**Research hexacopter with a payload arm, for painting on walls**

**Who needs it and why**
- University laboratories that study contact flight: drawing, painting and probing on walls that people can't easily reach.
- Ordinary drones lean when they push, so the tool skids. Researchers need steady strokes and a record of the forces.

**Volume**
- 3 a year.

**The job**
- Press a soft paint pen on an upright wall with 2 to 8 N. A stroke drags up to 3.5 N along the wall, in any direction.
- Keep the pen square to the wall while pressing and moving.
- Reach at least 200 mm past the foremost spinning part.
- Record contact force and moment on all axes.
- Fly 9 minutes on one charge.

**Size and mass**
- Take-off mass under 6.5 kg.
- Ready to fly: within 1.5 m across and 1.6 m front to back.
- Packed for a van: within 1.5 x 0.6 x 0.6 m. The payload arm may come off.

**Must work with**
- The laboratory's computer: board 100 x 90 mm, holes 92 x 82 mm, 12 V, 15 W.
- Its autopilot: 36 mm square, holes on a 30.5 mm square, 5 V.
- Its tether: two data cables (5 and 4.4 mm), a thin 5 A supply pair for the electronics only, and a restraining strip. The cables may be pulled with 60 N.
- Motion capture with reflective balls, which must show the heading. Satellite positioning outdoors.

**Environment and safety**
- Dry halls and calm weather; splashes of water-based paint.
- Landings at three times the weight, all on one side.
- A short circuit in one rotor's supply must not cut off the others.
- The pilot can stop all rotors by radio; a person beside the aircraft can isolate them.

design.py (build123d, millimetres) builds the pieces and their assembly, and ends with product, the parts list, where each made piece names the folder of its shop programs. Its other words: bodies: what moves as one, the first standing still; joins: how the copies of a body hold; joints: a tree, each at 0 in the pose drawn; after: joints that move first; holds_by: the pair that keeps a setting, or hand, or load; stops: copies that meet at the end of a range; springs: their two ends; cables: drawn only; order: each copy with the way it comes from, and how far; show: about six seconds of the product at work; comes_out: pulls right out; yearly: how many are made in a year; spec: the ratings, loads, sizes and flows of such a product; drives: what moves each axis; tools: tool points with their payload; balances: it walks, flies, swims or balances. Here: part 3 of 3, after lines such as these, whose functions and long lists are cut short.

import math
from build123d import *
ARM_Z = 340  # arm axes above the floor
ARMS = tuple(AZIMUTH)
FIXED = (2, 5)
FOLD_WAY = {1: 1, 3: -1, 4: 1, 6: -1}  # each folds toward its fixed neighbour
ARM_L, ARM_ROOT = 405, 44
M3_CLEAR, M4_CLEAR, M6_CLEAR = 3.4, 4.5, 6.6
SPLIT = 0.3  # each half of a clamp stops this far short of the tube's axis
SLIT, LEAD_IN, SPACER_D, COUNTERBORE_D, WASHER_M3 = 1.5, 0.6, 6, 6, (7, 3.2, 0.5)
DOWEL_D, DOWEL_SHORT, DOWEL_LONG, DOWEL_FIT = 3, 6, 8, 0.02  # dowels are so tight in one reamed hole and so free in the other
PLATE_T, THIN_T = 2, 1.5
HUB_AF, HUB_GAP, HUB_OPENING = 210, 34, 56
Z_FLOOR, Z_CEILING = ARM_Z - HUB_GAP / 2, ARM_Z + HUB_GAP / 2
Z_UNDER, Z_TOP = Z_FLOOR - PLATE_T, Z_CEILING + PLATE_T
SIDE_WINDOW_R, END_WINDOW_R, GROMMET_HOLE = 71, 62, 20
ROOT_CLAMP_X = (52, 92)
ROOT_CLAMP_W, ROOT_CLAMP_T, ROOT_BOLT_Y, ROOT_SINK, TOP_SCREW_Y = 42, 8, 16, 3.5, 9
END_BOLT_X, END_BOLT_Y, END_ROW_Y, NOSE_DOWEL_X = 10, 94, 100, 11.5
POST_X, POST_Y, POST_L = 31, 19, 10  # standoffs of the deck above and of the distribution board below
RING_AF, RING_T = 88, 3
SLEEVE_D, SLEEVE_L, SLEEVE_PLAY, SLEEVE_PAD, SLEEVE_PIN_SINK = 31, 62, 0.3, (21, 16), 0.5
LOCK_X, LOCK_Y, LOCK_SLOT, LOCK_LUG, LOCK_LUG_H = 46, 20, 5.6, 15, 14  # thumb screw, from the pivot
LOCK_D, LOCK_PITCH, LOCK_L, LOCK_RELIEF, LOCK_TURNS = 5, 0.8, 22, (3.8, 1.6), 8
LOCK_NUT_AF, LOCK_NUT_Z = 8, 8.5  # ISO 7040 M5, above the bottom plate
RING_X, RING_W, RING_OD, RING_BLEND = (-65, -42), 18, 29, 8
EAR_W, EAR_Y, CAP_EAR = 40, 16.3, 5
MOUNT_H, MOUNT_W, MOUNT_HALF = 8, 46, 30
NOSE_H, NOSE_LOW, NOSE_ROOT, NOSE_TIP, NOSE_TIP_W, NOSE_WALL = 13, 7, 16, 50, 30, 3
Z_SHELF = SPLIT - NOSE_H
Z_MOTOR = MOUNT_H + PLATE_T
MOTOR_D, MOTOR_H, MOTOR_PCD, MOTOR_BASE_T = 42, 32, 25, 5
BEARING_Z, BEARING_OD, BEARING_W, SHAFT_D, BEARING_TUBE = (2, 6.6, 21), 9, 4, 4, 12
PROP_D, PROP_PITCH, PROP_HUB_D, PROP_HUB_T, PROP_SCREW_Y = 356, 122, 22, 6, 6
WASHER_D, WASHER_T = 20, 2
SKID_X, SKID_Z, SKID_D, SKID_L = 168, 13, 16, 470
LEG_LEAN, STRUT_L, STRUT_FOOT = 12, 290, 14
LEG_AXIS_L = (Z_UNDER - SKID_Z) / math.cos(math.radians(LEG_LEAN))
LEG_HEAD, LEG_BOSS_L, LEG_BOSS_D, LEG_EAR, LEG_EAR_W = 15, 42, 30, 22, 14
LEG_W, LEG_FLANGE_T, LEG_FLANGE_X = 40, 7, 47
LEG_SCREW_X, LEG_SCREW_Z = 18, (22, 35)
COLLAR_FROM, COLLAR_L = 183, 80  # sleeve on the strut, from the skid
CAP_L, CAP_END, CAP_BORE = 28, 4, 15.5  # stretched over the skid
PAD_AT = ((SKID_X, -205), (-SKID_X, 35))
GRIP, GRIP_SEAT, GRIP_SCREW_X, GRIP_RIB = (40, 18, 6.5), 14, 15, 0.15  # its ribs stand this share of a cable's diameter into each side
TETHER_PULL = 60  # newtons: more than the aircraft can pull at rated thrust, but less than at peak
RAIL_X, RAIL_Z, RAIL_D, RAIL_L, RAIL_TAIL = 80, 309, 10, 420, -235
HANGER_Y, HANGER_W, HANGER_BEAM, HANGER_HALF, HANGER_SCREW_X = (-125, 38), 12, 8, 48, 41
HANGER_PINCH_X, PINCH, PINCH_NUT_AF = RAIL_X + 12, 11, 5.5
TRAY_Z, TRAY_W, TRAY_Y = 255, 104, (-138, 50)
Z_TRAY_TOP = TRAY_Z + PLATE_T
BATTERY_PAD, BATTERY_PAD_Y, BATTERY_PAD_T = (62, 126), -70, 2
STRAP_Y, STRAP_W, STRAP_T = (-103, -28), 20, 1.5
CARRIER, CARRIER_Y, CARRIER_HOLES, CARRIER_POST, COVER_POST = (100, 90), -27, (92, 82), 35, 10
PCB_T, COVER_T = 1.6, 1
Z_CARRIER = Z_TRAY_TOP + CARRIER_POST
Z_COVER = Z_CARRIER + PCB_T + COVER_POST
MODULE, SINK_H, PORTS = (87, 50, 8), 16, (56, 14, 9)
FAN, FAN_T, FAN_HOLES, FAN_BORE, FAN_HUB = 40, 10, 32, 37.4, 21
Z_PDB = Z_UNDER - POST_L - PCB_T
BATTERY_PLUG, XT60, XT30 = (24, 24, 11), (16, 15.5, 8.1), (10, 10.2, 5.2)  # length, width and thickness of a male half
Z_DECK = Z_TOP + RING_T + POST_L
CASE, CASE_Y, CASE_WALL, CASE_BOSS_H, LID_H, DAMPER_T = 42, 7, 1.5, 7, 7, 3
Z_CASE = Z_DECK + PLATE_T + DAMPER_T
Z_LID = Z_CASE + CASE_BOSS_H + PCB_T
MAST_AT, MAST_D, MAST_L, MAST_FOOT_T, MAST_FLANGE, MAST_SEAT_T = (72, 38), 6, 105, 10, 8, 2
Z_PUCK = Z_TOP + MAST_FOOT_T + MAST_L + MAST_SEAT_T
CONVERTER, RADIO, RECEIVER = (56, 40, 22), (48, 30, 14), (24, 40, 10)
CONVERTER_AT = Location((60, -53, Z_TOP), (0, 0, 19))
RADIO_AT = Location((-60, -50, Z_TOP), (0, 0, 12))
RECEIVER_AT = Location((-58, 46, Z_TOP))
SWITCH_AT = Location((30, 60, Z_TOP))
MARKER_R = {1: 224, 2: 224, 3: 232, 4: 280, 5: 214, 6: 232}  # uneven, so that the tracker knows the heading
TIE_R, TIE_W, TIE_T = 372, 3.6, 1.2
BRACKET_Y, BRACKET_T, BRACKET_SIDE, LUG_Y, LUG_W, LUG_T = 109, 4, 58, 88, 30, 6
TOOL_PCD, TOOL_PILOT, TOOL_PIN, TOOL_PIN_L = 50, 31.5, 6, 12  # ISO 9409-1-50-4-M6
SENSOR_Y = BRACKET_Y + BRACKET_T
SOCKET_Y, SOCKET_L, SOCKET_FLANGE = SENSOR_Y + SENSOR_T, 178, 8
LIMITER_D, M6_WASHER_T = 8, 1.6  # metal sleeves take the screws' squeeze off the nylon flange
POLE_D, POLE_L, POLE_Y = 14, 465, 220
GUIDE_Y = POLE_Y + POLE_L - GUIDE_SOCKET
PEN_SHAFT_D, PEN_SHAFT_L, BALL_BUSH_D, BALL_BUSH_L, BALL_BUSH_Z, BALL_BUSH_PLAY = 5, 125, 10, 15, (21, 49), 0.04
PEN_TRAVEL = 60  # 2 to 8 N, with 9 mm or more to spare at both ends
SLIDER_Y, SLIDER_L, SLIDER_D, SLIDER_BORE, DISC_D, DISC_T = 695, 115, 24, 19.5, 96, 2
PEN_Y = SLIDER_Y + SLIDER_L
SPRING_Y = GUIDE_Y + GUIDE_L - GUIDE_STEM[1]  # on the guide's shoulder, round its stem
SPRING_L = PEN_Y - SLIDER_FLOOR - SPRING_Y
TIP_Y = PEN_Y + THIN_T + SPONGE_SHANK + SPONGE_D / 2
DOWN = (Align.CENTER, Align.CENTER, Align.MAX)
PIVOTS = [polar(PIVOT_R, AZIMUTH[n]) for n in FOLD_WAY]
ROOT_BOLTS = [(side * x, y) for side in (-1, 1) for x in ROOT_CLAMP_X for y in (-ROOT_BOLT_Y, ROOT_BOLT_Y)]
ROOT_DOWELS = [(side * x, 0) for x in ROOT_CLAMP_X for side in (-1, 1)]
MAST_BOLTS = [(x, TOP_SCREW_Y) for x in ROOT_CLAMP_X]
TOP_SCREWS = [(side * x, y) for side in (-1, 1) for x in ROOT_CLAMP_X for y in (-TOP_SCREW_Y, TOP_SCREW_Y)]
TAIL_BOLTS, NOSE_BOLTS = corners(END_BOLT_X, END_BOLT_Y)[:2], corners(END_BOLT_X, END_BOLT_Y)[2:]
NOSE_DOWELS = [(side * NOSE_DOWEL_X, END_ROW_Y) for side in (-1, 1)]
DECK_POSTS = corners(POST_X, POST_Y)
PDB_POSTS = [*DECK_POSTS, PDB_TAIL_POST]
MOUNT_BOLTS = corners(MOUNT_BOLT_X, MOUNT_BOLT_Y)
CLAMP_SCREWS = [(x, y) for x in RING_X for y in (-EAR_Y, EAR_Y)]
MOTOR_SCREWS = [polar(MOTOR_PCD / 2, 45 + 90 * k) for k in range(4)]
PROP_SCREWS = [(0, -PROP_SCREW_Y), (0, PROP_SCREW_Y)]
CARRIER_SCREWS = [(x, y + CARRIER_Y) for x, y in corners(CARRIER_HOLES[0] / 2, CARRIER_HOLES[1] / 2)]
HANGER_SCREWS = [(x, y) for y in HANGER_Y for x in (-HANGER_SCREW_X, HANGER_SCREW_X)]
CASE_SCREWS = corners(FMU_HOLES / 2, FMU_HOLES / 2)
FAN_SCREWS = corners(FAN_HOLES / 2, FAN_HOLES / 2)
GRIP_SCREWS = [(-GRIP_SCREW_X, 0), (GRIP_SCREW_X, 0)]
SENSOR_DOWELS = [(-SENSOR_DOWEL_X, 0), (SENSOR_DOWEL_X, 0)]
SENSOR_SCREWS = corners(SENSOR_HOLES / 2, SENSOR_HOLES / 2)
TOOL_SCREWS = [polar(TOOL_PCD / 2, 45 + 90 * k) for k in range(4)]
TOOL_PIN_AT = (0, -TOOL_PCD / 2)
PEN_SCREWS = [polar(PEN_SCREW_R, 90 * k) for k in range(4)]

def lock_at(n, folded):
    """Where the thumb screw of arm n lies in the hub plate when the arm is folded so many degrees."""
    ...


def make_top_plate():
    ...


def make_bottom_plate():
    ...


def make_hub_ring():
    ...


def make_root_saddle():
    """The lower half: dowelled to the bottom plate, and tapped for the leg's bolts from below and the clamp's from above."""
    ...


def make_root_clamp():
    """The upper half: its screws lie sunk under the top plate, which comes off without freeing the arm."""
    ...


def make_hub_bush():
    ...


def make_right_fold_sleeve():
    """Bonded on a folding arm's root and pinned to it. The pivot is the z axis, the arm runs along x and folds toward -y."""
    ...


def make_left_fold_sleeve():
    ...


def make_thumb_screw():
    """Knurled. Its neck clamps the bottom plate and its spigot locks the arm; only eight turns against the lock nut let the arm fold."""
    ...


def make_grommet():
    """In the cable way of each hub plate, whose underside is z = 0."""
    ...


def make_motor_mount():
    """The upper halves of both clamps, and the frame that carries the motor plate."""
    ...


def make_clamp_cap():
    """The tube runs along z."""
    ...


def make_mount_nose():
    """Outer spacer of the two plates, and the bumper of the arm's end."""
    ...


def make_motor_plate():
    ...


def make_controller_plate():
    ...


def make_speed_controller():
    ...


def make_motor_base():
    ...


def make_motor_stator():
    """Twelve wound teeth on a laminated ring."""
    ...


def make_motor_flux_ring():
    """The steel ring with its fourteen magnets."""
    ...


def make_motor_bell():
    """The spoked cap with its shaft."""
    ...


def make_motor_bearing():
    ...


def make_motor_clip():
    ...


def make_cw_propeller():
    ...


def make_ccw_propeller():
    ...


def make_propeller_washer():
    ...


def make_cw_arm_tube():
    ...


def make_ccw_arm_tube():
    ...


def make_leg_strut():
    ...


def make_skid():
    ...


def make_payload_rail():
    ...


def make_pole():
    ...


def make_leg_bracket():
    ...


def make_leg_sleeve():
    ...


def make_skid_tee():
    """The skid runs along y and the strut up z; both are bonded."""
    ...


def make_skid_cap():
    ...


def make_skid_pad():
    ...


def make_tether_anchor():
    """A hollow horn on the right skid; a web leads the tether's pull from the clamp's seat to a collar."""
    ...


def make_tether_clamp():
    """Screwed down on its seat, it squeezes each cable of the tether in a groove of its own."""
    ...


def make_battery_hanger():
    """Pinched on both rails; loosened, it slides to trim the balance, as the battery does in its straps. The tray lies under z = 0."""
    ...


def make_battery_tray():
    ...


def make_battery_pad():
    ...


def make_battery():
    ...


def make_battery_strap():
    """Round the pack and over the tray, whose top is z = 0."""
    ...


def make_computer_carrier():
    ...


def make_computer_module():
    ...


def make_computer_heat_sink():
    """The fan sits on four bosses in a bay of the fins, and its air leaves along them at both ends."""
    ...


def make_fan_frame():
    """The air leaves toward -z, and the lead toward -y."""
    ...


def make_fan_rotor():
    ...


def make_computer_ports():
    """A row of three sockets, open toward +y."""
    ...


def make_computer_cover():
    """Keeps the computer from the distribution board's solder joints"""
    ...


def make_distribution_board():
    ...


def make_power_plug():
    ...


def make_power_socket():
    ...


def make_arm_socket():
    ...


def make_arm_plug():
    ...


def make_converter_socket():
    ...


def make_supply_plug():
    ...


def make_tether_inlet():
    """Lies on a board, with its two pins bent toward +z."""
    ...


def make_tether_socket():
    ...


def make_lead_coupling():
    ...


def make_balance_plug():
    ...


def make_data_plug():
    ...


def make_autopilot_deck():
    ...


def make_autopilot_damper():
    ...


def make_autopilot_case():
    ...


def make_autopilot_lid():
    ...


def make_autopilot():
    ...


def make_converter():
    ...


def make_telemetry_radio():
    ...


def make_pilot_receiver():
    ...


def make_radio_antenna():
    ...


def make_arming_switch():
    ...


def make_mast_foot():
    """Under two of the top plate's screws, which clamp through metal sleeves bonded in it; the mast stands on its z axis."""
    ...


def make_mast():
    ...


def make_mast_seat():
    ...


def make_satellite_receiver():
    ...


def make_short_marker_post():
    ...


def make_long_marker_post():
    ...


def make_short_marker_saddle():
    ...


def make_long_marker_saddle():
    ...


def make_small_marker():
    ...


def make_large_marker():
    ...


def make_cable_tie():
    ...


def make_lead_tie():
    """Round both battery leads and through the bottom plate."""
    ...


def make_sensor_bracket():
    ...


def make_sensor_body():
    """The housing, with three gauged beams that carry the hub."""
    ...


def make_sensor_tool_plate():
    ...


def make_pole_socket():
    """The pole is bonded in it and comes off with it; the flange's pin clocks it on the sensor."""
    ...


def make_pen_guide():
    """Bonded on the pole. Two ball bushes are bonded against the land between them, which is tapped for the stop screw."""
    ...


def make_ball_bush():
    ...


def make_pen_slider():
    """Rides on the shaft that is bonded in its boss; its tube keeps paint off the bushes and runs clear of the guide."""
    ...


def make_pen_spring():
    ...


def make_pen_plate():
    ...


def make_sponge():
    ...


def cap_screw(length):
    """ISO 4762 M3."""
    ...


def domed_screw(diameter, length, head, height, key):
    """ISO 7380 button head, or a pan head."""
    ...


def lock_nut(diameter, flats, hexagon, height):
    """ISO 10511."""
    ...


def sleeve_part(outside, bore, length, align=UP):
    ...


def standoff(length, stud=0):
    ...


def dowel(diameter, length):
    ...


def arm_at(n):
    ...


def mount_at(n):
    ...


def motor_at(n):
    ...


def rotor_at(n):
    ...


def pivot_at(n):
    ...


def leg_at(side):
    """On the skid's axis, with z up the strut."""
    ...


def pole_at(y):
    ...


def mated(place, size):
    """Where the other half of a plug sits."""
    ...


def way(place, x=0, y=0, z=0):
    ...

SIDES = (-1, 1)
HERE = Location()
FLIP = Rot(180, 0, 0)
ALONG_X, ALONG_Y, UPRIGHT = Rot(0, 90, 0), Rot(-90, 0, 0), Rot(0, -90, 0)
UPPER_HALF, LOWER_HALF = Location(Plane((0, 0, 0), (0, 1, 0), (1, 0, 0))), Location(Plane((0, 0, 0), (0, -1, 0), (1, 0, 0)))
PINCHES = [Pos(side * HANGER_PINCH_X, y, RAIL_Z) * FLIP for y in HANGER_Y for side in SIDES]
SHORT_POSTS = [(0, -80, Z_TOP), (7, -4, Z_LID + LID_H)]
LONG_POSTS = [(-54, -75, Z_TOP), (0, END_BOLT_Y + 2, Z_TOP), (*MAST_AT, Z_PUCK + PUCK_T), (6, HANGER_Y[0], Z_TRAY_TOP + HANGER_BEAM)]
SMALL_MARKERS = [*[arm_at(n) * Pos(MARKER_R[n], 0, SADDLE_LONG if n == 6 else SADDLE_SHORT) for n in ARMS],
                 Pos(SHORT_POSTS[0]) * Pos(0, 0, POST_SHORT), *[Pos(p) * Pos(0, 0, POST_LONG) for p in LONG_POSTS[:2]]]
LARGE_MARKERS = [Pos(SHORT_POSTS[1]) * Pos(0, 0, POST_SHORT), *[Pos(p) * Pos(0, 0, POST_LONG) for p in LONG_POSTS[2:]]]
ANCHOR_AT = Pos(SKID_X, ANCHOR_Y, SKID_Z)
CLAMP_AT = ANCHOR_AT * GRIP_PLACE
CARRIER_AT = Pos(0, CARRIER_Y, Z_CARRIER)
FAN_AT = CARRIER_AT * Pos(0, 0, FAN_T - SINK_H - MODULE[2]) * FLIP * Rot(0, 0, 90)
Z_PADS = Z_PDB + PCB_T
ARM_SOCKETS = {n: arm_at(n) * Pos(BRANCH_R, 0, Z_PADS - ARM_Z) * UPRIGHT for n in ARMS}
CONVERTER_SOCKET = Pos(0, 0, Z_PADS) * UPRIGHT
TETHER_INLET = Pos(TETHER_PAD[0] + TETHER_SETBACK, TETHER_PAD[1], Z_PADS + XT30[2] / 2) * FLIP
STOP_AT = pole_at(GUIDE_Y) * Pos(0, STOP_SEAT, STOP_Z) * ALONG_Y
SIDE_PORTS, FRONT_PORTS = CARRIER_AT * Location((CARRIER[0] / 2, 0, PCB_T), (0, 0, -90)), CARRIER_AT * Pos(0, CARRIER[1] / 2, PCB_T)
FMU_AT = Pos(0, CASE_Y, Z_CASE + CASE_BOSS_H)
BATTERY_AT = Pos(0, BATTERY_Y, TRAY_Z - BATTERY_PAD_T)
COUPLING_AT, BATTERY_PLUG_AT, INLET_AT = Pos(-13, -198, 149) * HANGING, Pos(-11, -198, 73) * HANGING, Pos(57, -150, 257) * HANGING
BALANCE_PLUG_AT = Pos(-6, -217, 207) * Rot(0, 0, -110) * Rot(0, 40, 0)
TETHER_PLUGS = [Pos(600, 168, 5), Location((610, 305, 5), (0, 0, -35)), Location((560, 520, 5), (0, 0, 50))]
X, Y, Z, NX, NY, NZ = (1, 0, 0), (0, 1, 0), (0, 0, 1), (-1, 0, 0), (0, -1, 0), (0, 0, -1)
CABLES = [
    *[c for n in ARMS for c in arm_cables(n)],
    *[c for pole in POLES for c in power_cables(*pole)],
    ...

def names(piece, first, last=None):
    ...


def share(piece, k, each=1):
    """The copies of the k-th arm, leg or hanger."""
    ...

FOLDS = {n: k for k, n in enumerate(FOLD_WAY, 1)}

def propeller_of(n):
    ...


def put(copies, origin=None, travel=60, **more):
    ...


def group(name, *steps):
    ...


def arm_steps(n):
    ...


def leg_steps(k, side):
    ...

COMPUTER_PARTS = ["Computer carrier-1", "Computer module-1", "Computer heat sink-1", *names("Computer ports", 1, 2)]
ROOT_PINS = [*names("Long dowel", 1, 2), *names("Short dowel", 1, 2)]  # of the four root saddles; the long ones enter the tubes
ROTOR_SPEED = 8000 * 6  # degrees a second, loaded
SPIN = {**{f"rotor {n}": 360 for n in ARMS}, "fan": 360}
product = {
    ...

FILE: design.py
    "springs": [{"copy": "Pen spring-1", "from": ["frame", [0, SPRING_Y, ARM_Z]], "to": ["pen", [0, SPRING_Y + SPRING_L, ARM_Z]]}],
    # Direct drives: 0.41 N m is 20 A and 19 N of thrust, 0.6 N m the motor's 30 A.
    "drives": [{"joint": f"rotor {n}", "by": [f"Motor stator-{n}", f"Motor flux ring-{n}"], "rated": 0.41, "peak": 0.6, "speed": ROTOR_SPEED, "brake": False} for n in ARMS],
    "tools": [{"on": "Sponge-1", "at": [0, TIP_Y, ARM_Z], "payload_kg": 0.5}],
    "balances": True,  # it flies
    "cables": CABLES,
    "order": [
        *[step for n in ARMS for step in arm_steps(n)],
        *[step for k, side in enumerate(SIDES, 1) for step in leg_steps(k, side)],
        group("bracket", put("Sensor bracket-1"), put(names("Short dowel", 3, 4), NZ, 20)),
        group("sensor", put(["Sensor body-1", "Sensor tool plate-1"]), put(names("Long dowel", 3, 4), NY, 20), put("@bracket", NY, 20), put(names("Sensor screw", 1, 4), NY, 40)),
        group("computer", put(COMPUTER_PARTS), put(["Fan frame-1", "Fan rotor-1"], NZ, 20), put(names("Fan screw", 1, 4), NZ, 20)),
        group("tray", put("Battery tray-1"), put(names("Carrier standoff", 1, 4), Z, 20), put(names("Board screw", 6, 9), NZ, 20), put("@computer", Z, 40),
              put(names("Cover standoff", 1, 4), Z, 30), put("Computer cover-1", Z, 20), put(names("Board screw", 10, 13), Z, 20), put("Battery pad-1", NZ, 20)),
        *[group(f"hanger {k}", put(f"Battery hanger-{k}"), put(share("Hanger insert", k, 2), NZ, 20), put(share("Pinch nut", k, 2), Z, 20), put(share("Washer", k, 2), NZ, 20),
                put(share("Pinch screw", k, 2), NZ, 30)) for k in (1, 2)],
        group("autopilot", put("Autopilot case-1"), put("Autopilot-1", Z, 20), put("Autopilot lid-1", Z, 20), put(names("Case screw", 1, 4), Z, 30)),
        group("slider", put("Pen slider-1"), put("Pen shaft-1", Y, 130), put("Pen plate-1", Y, 20), put(names("Pen screw", 1, 4), Y, 20), put("Sponge-1", Y, 20)),
        group("pen", put("Pen guide-1"), put("Ball bush-1", NY, 50), put("Ball bush-2", Y, 30), put("Pen spring-1", Y, 40), put("@slider", Y, 130), put("Stop screw-1", NZ, 20)),
        group("pole", put("Pole socket-1"), put("Flange pin-1", NY, 20), put(names("Flange sleeve", 1, 4), Y, 20), put("Pole-1", Y, 120), put("@pen", Y, 40)),
        group("board", put("Distribution board-1"), put([*names("Arm socket", 1, 6), "Converter socket-1", "Tether inlet-1"], Z, 20)),  # its battery leads are soldered in on the bench
        group("lid", put("Top plate-1"), put("Grommet-2", Z, 20), put("Hub ring-1", Z, 20), put(names("Board standoff", 6, 9), Z, 20), put(names("Ring screw", 5, 8), NZ, 20)),
        *[group(f"saddle {k}", put(f"Root saddle-{k}"), put(pin, NZ, 20)) for k, pin in enumerate(ROOT_PINS, 1)],
        # The bottom plate gets its legs first; each part that follows is located, and screwed fast before the next.
        put("Bottom plate-1"), put("Grommet-1", NZ, 20), put(names("Hub bush", 1, 6), Z, 20), put(names("Hub screw", 1, 6), NZ, 20),
        put(names("Board standoff", 1, 5), NZ, 20), put(names("Post screw", 1, 5), Z, 20),
        *[step for k in (1, 2) for step in (put(f"@saddle {k}", Z, 20), put(f"@saddle {k + 2}", Z, 20), put(f"@leg {k}", NZ, 40), put(share("Leg bolt", k, 4), NZ, 30))],
        put("@sensor", Z, 80), put(names("Bracket screw", 3, 4), NZ, 30), put("@board", NZ, 30), put(names("Board screw", 1, 5), NZ, 20), put("Lead tie-1", in_place="tied"),
        *[step for k, n in enumerate(FIXED, 1) for step in (put(f"@arm {n}", Z), put(share("Root clamp", k, 2), Z, 40), put(share("Saddle screw", k, 4), Z, 30))],
        *[step for n, k in FOLDS.items() for step in (put(f"@arm {n}", Z), put(f"Thumb screw-{k}", NZ, 30))],
        put([*names("Arm plug", 1, 6), "Supply plug-1"], Z, 40), put("@lid", Z), put(names("Ring screw", 1, 4) + names("Hub screw", 7, 14) + names("Bracket screw", 1, 2), Z, 30),
        put("Mast foot-1", Z, 30), put(names("Foot sleeve", 1, 2), Z, 20), put(names("Mast bolt", 1, 2), Z, 30), put("Autopilot deck-1", Z, 30), put(names("Post screw", 6, 9), Z, 20),
        put("@hanger 1", NY, 130), put("@hanger 2", Y, 170), put("@tray", NZ, 70), put(names("Board screw", 14, 17), NZ, 20),
        put("Battery-1", NZ, 40), put(names("Battery strap", 1, 2), in_place="wound"),
        put("Autopilot damper-1", Z, 20), put("@autopilot", Z, 30), put("Mast-1", Z, 40), put("Mast seat-1", Z, 20), put("Satellite receiver-1", Z, 20),
        put(["Telemetry radio-1", "Radio antenna-1"], Z, 30), put(["Converter-1", "Pilot receiver-1", "Arming switch-1"], Z, 30),
        put(names("Short marker post", 1, 2) + names("Long marker post", 1, 4), Z, 20), put(names("Small marker", 7, 9) + names("Large marker", 1, 3), Z, 20),
        put("@pole", Y, 20), put(names("Socket washer", 1, 4), Y, 20),
        *[put(f"Socket screw-{k}", path=[[0, 25, 0], [math.copysign(30, x), 0, 0], [0, 0, 150]]) for k, (x, _) in enumerate(TOOL_SCREWS, 1)],
        put("Tether socket-1", X, 20), put("Tether clamp-1", Z, 20), put(names("Washer", 5, 6), Z, 20), put(names("Anchor screw", 1, 2), Z, 20),
        put(["Lead coupling-1", "Balance plug-1", "Power plug-1", "Power socket-1", "Supply plug-2", *names("Data plug", 1, 2)], NY, 20),
        *[put(copies, way(motor_at(n), z=1), 30) for n in ARMS for copies in (propeller_of(n), f"Propeller washer-{n}", share("Propeller screw", n, 2))],
    ],
    "show": [
        {"move": {name: turn for name, turn in SPIN.items()}, "seconds": 1.2, "steady": True},
        {"move": {**{name: 4 * turn for name, turn in SPIN.items()}, "pen": PEN_TRAVEL}, "seconds": 1.6, "steady": True},
        {"move": {**{name: 7 * turn for name, turn in SPIN.items()}, "pen": PEN_TRAVEL / 3}, "seconds": 1.6, "steady": True},
        {"move": {**{name: 10 * turn for name, turn in SPIN.items()}, "pen": 0}, "seconds": 1.6, "steady": True},
    ],
    "spec": {
        "grams": 5900,
        "volts": 22.2, "watts": 1260, "run_hours": 0.11,
        "loads": [{"on": "Sponge-1", "newtons": 8, "way": [0, -1, 0]}, *[{"on": f"Motor base-{n}", "newtons": 19, "way": way(motor_at(n), z=1)} for n in (5, 6)],
                  {"on": "Tether clamp-1", "newtons": TETHER_PULL, "way": way(CLAMP_AT, y=1, z=-1)}],
    },
}

if __name__ == "__main__":
    cap12, cap16, cap20, cap30 = (cap_screw(length) for length in (12, 16, 20, 30))
    button6, button8, button10, button14 = (domed_screw(3, length, 5.7, 1.65, 2) for length in (6, 8, 10, 14))
    nut, insert, short_dowel, long_dowel = lock_nut(3, PINCH_NUT_AF, 2.4, 4), sleeve_part(4, 3, 5, DOWN), dowel(DOWEL_D, DOWEL_SHORT), dowel(DOWEL_D, DOWEL_LONG)

    def at(piece, places):
        return [place * piece for place in places]

    def on(places, points, z=0, turn=HERE):
        return [place * Pos(x, y, z) * turn for place in places for x, y in points]

    arms, mounts, motors, rotors = ([place(n) for n in ARMS] for place in (arm_at, mount_at, motor_at, rotor_at))
    legs, fixed_arms = [leg_at(side) for side in SIDES], [arm_at(n) for n in FIXED]
    clamp_points = [(x, 0) for x in ROOT_CLAMP_X]
    assembly = Compound(children=[
        Pos(0, 0, Z_UNDER) * make_bottom_plate(),  # Bottom plate-1
        Pos(0, 0, Z_CEILING) * make_top_plate(),  # Top plate-1
        *at(make_grommet(), [Pos(0, END_WINDOW_R, z) for z in (Z_UNDER, Z_CEILING)]),  # Grommet
        Pos(0, 0, Z_TOP) * make_hub_ring(),  # Hub ring-1
        *at(make_root_saddle(), [arm * Pos(x, 0, 0) * LOWER_HALF for x in ROOT_CLAMP_X for arm in fixed_arms]),  # Root saddle
        *at(make_root_clamp(), on(fixed_arms, clamp_points, 0, UPPER_HALF)),  # Root clamp
        *at(long_dowel, on([HERE], ROOT_DOWELS[:2], Z_UNDER) + on([pole_at(BRACKET_Y)], SENSOR_DOWELS)),  # Long dowel
        *at(short_dowel, on([HERE], ROOT_DOWELS[2:] + NOSE_DOWELS, Z_UNDER)),  # Short dowel
        *at(cap20, on([HERE], ROOT_BOLTS, Z_CEILING - ROOT_SINK)),  # Saddle screw
        *at(cap16, on([HERE], ROOT_BOLTS, Z_UNDER - LEG_FLANGE_T, FLIP)),  # Leg bolt
        *at(make_hub_bush(), on([HERE], PIVOTS + TAIL_BOLTS, Z_FLOOR)),  # Hub bush
        *at(button8, on([HERE], PIVOTS + TAIL_BOLTS, Z_UNDER, FLIP) + on([HERE], [p for p in TOP_SCREWS if p not in MAST_BOLTS] + TAIL_BOLTS, Z_TOP)),  # Hub screw
        *at(button10, on([HERE], PIVOTS, Z_TOP + RING_T) + on([HERE], DECK_POSTS, Z_CEILING, FLIP)),  # Ring screw
        *at(cap16, on([HERE], MAST_BOLTS, Z_TOP + MAST_FLANGE)),  # Mast bolt
        *at(make_left_fold_sleeve(), [pivot_at(n) for n in FOLDS if FOLD_WAY[n] > 0]),  # Left fold sleeve
        *at(make_right_fold_sleeve(), [pivot_at(n) for n in FOLDS if FOLD_WAY[n] < 0]),  # Right fold sleeve
        *at(lock_nut(LOCK_D, LOCK_NUT_AF, 4.7, 6.2), [pivot_at(n) * Pos(LOCK_X, -FOLD_WAY[n] * LOCK_Y, LOCK_NUT_Z - HUB_GAP / 2) for n in FOLDS]),  # Lock nut
        *at(make_thumb_screw(), on([HERE], [lock_at(n, 0) for n in FOLDS], Z_UNDER, FLIP)),  # Thumb screw
        *at(make_cw_arm_tube(), on(arms[0::2], [(ARM_ROOT, 0)], 0, ALONG_X)),  # CW arm tube
        *at(make_ccw_arm_tube(), on(arms[1::2], [(ARM_ROOT, 0)], 0, ALONG_X)),  # CCW arm tube
        *at(short_dowel, on(mounts, [(RING_X[0], 0)], RING_OD / 2, FLIP) + on(map(arm_at, FOLDS), clamp_points[:1], SLEEVE_PIN_SINK - HUB_GAP / 2)),  # Tilt pin
        *at(make_cable_tie(), on(arms, [(TIE_R, 0)])),  # Cable tie
        *at(make_motor_mount(), mounts),  # Motor mount
        *at(make_clamp_cap(), on(mounts, [(x, 0) for x in RING_X], 0, LOWER_HALF)),  # Clamp cap
        *at(cap12, on(mounts, CLAMP_SCREWS, -SPLIT - CAP_EAR, FLIP)),  # Clamp screw
        *at(make_motor_plate(), on(mounts, [(0, 0)], MOUNT_H)),  # Motor plate
        *at(make_mount_nose(), on(mounts, [(0, 0)], Z_SHELF)),  # Mount nose
        *at(sleeve_part(SPACER_D, 3.2, NOSE_H), on(mounts, MOUNT_BOLTS[::3], Z_SHELF)),  # Mount spacer
        *at(make_controller_plate(), on(mounts, [(0, 0)], Z_SHELF - THIN_T)),  # Controller plate
        *at(make_speed_controller(), on(mounts, [(0, 0)], Z_SHELF)),  # Speed controller
        *at(cap30, on(mounts, MOUNT_BOLTS, Z_MOTOR)),  # Mount bolt
        *at(nut, on(mounts, MOUNT_BOLTS, Z_SHELF - THIN_T, FLIP)),  # Mount nut
        *at(button6, on(mounts, MOTOR_SCREWS, MOUNT_H, FLIP)),  # Motor screw
        *at(make_motor_base(), motors),  # Motor base
        *at(make_motor_stator(), motors),  # Motor stator
        *at(make_motor_bearing(), [motor * Pos(0, 0, z) for motor in motors for z in BEARING_Z]),  # Motor bearing
        *at(make_motor_bell(), rotors),  # Motor bell
        *at(make_motor_flux_ring(), rotors),  # Motor flux ring
        *at(make_motor_clip(), rotors),  # Motor clip
        *at(make_cw_propeller(), on(rotors[0::2], [(0, 0)], MOTOR_H)),  # CW propeller

        *at(make_ccw_propeller(), on(rotors[1::2], [(0, 0)], MOTOR_H)),  # CCW propeller
        *at(make_propeller_washer(), on(rotors, [(0, 0)], MOTOR_H + PROP_HUB_T)),  # Propeller washer
        *at(cap12, on(rotors, PROP_SCREWS, MOTOR_H + PROP_HUB_T + WASHER_T)),  # Propeller screw
        *at(make_leg_bracket(), on(legs, [(0, 0)], LEG_AXIS_L)),  # Leg bracket
        *at(cap16, [leg * Location((LEG_SCREW_X, -LEG_EAR_W / 2, LEG_AXIS_L - z), (90, 0, 0)) for leg in legs for z in LEG_SCREW_Z]),  # Leg screw
        *at(make_leg_strut(), on(legs, [(0, 0)], STRUT_FOOT)),  # Leg strut
        *at(make_leg_sleeve(), on(legs, [(0, 0)], COLLAR_FROM)),  # Leg sleeve
        *at(make_skid_tee(), legs),  # Skid tee
        *at(make_skid(), [Pos(side * SKID_X, -SKID_L / 2, SKID_Z) * ALONG_Y for side in SIDES]),  # Skid
        *at(make_skid_cap(), [Location((side * SKID_X, end * (SKID_L / 2 + CAP_END), SKID_Z), (90 * end, 0, 0)) for side in SIDES for end in SIDES]),  # Skid cap
        *at(make_skid_pad(), on([HERE], PAD_AT, SKID_Z)),  # Skid pad
        ANCHOR_AT * make_tether_anchor(),  # Tether anchor-1
        CLAMP_AT * make_tether_clamp(),  # Tether clamp-1
        *at(insert, on([CLAMP_AT], GRIP_SCREWS)),  # Anchor insert
        *at(cap12, on([CLAMP_AT], GRIP_SCREWS, GRIP[2] + WASHER_M3[2])),  # Anchor screw
        *at(make_payload_rail(), [Pos(side * RAIL_X, RAIL_TAIL, RAIL_Z) * ALONG_Y for side in SIDES]),  # Payload rail
        *at(make_battery_hanger(), [Pos(0, y, Z_TRAY_TOP) for y in HANGER_Y]),  # Battery hanger
        *at(insert, on([HERE], HANGER_SCREWS, Z_TRAY_TOP, FLIP)),  # Hanger insert
        *at(cap16, on(PINCHES, [(0, 0)], PINCH / 2 + WASHER_M3[2])),  # Pinch screw
        *at(nut, on(PINCHES, [(0, 0)], -PINCH / 2, FLIP)),  # Pinch nut
        *at(sleeve_part(*WASHER_M3), on(PINCHES, [(0, 0)], PINCH / 2) + on([CLAMP_AT], GRIP_SCREWS, GRIP[2])),  # Washer
        Pos(0, 0, TRAY_Z) * make_battery_tray(),  # Battery tray-1
        Pos(0, BATTERY_PAD_Y, TRAY_Z - BATTERY_PAD_T) * make_battery_pad(),  # Battery pad-1
        BATTERY_AT * make_battery(),  # Battery-1
        *at(make_battery_strap(), [Pos(0, y, Z_TRAY_TOP) for y in STRAP_Y]),  # Battery strap
        COUPLING_AT * make_lead_coupling(),  # Lead coupling-1
        INLET_AT * make_power_plug(),  # Power plug-1
        BATTERY_PLUG_AT * make_power_socket(),  # Power socket-1
        BALANCE_PLUG_AT * make_balance_plug(),  # Balance plug-1
        *at(make_data_plug(), TETHER_PLUGS[1:]),  # Data plug
        Pos(0, 0, Z_PDB) * make_distribution_board(),  # Distribution board-1
        *at(make_arm_socket(), ARM_SOCKETS.values()),  # Arm socket
        *at(make_arm_plug(), [mated(socket, XT60) for socket in ARM_SOCKETS.values()]),  # Arm plug
        CONVERTER_SOCKET * make_converter_socket(),  # Converter socket-1
        *at(make_supply_plug(), [mated(CONVERTER_SOCKET, XT30), TETHER_PLUGS[0]]),  # Supply plug
        TETHER_INLET * make_tether_inlet(),  # Tether inlet-1
        mated(TETHER_INLET, XT30) * make_tether_socket(),  # Tether socket-1
        Pos(0, -END_ROW_Y, Z_UNDER) * FLIP * make_lead_tie(),  # Lead tie-1
        *at(standoff(POST_L), on([HERE], PDB_POSTS, Z_PADS) + on([HERE], DECK_POSTS, Z_TOP + RING_T)),  # Board standoff
        *at(button6, on([HERE], PDB_POSTS, Z_FLOOR) + on([HERE], DECK_POSTS, Z_DECK + PLATE_T)),  # Post screw
        *at(button6, on([HERE], PDB_POSTS, Z_PDB, FLIP) + on([HERE], CARRIER_SCREWS, TRAY_Z, FLIP)),  # Board screw
        *at(button6, on([HERE], CARRIER_SCREWS, Z_COVER + COVER_T) + on([HERE], HANGER_SCREWS, TRAY_Z, FLIP)),  # Board screw
        *at(standoff(CARRIER_POST), on([HERE], CARRIER_SCREWS, Z_TRAY_TOP)),  # Carrier standoff
        *at(standoff(COVER_POST, 6), on([HERE], CARRIER_SCREWS, Z_CARRIER + PCB_T)),  # Cover standoff
        CARRIER_AT * make_computer_carrier(),  # Computer carrier-1
        CARRIER_AT * make_computer_module(),  # Computer module-1
        CARRIER_AT * Pos(0, 0, -MODULE[2]) * make_computer_heat_sink(),  # Computer heat sink-1
        FAN_AT * make_fan_frame(),  # Fan frame-1
        FAN_AT * make_fan_rotor(),  # Fan rotor-1
        *at(button14, on([FAN_AT], FAN_SCREWS, FAN_T)),  # Fan screw
        *at(make_computer_ports(), [SIDE_PORTS, FRONT_PORTS]),  # Computer ports
        Pos(0, CARRIER_Y, Z_COVER) * make_computer_cover(),  # Computer cover-1
        Pos(0, 0, Z_DECK) * make_autopilot_deck(),  # Autopilot deck-1
        Pos(0, CASE_Y, Z_DECK + PLATE_T) * make_autopilot_damper(),  # Autopilot damper-1
        Pos(0, CASE_Y, Z_CASE) * make_autopilot_case(),  # Autopilot case-1
        FMU_AT * make_autopilot(),  # Autopilot-1
        Pos(0, CASE_Y, Z_LID) * make_autopilot_lid(),  # Autopilot lid-1
        *at(domed_screw(2.9, 13, 5.5, 2.4, 2), on([Pos(0, CASE_Y)], CASE_SCREWS, Z_LID + LID_H - 2)),  # Case screw
        CONVERTER_AT * make_converter(),  # Converter-1
        RADIO_AT * make_telemetry_radio(),  # Telemetry radio-1
        RADIO_AT * Pos(-16, -3, RADIO[2]) * make_radio_antenna(),  # Radio antenna-1
        RECEIVER_AT * make_pilot_receiver(),  # Pilot receiver-1
        SWITCH_AT * make_arming_switch(),  # Arming switch-1
        Pos(*MAST_AT, Z_TOP) * make_mast_foot(),  # Mast foot-1
        *at(sleeve_part(SPACER_D, 3.2, MAST_FLANGE), on([HERE], MAST_BOLTS, Z_TOP)),  # Foot sleeve
        Pos(*MAST_AT, Z_TOP + MAST_FOOT_T) * make_mast(),  # Mast-1
        Pos(*MAST_AT, Z_PUCK - MAST_SEAT_T) * make_mast_seat(),  # Mast seat-1
        Pos(*MAST_AT, Z_PUCK) * make_satellite_receiver(),  # Satellite receiver-1
        *at(make_short_marker_saddle(), [arm_at(n) * Pos(MARKER_R[n], 0) for n in ARMS[:5]]),  # Short marker saddle
        arm_at(6) * Pos(MARKER_R[6], 0) * make_long_marker_saddle(),  # Long marker saddle-1
        *at(make_short_marker_post(), map(Pos, SHORT_POSTS)),  # Short marker post
        *at(make_long_marker_post(), map(Pos, LONG_POSTS)),  # Long marker post
        *at(make_small_marker(), SMALL_MARKERS),  # Small marker
        *at(make_large_marker(), LARGE_MARKERS),  # Large marker
        pole_at(BRACKET_Y) * make_sensor_bracket(),  # Sensor bracket-1
        *at(button8, on([HERE], NOSE_BOLTS, Z_TOP) + on([HERE], NOSE_BOLTS, Z_UNDER, FLIP)),  # Bracket screw
        pole_at(SENSOR_Y) * make_sensor_body(),  # Sensor body-1
        pole_at(SENSOR_Y) * make_sensor_tool_plate(),  # Sensor tool plate-1
        *at(domed_screw(4, 8, 7.6, 2.2, 2.5), on([pole_at(BRACKET_Y)], SENSOR_SCREWS, 0, FLIP)),  # Sensor screw
        pole_at(SOCKET_Y) * make_pole_socket(),  # Pole socket-1
        *at(sleeve_part(LIMITER_D, M6_CLEAR, SOCKET_FLANGE), on([pole_at(SOCKET_Y)], TOOL_SCREWS)),  # Flange sleeve
        *at(sleeve_part(12, 6.4, M6_WASHER_T), on([pole_at(SOCKET_Y)], TOOL_SCREWS, SOCKET_FLANGE)),  # Socket washer
        *at(domed_screw(6, 16, 10.5, 3.3, 4), on([pole_at(SOCKET_Y)], TOOL_SCREWS, SOCKET_FLANGE + M6_WASHER_T)),  # Socket screw
        pole_at(SOCKET_Y) * Pos(*TOOL_PIN_AT, -TOOL_PIN_L / 2) * dowel(TOOL_PIN, TOOL_PIN_L),  # Flange pin-1
        pole_at(POLE_Y) * make_pole(),  # Pole-1
        pole_at(GUIDE_Y) * make_pen_guide(),  # Pen guide-1
        *at(make_ball_bush(), [pole_at(GUIDE_Y + z) for z in BALL_BUSH_Z]),  # Ball bush
        STOP_AT * cap_screw(5),  # Stop screw-1
        pole_at(PEN_Y - PEN_SHAFT_L) * dowel(PEN_SHAFT_D, PEN_SHAFT_L),  # Pen shaft-1
        pole_at(SPRING_Y) * make_pen_spring(),  # Pen spring-1
        pole_at(SLIDER_Y) * make_pen_slider(),  # Pen slider-1
        pole_at(PEN_Y) * make_pen_plate(),  # Pen plate-1
        *at(domed_screw(2.9, 9.5, 5.5, 2.4, 2), on([pole_at(PEN_Y)], PEN_SCREWS, THIN_T)),  # Pen screw
        pole_at(PEN_Y + THIN_T) * make_sponge(),  # Sponge-1
    ])
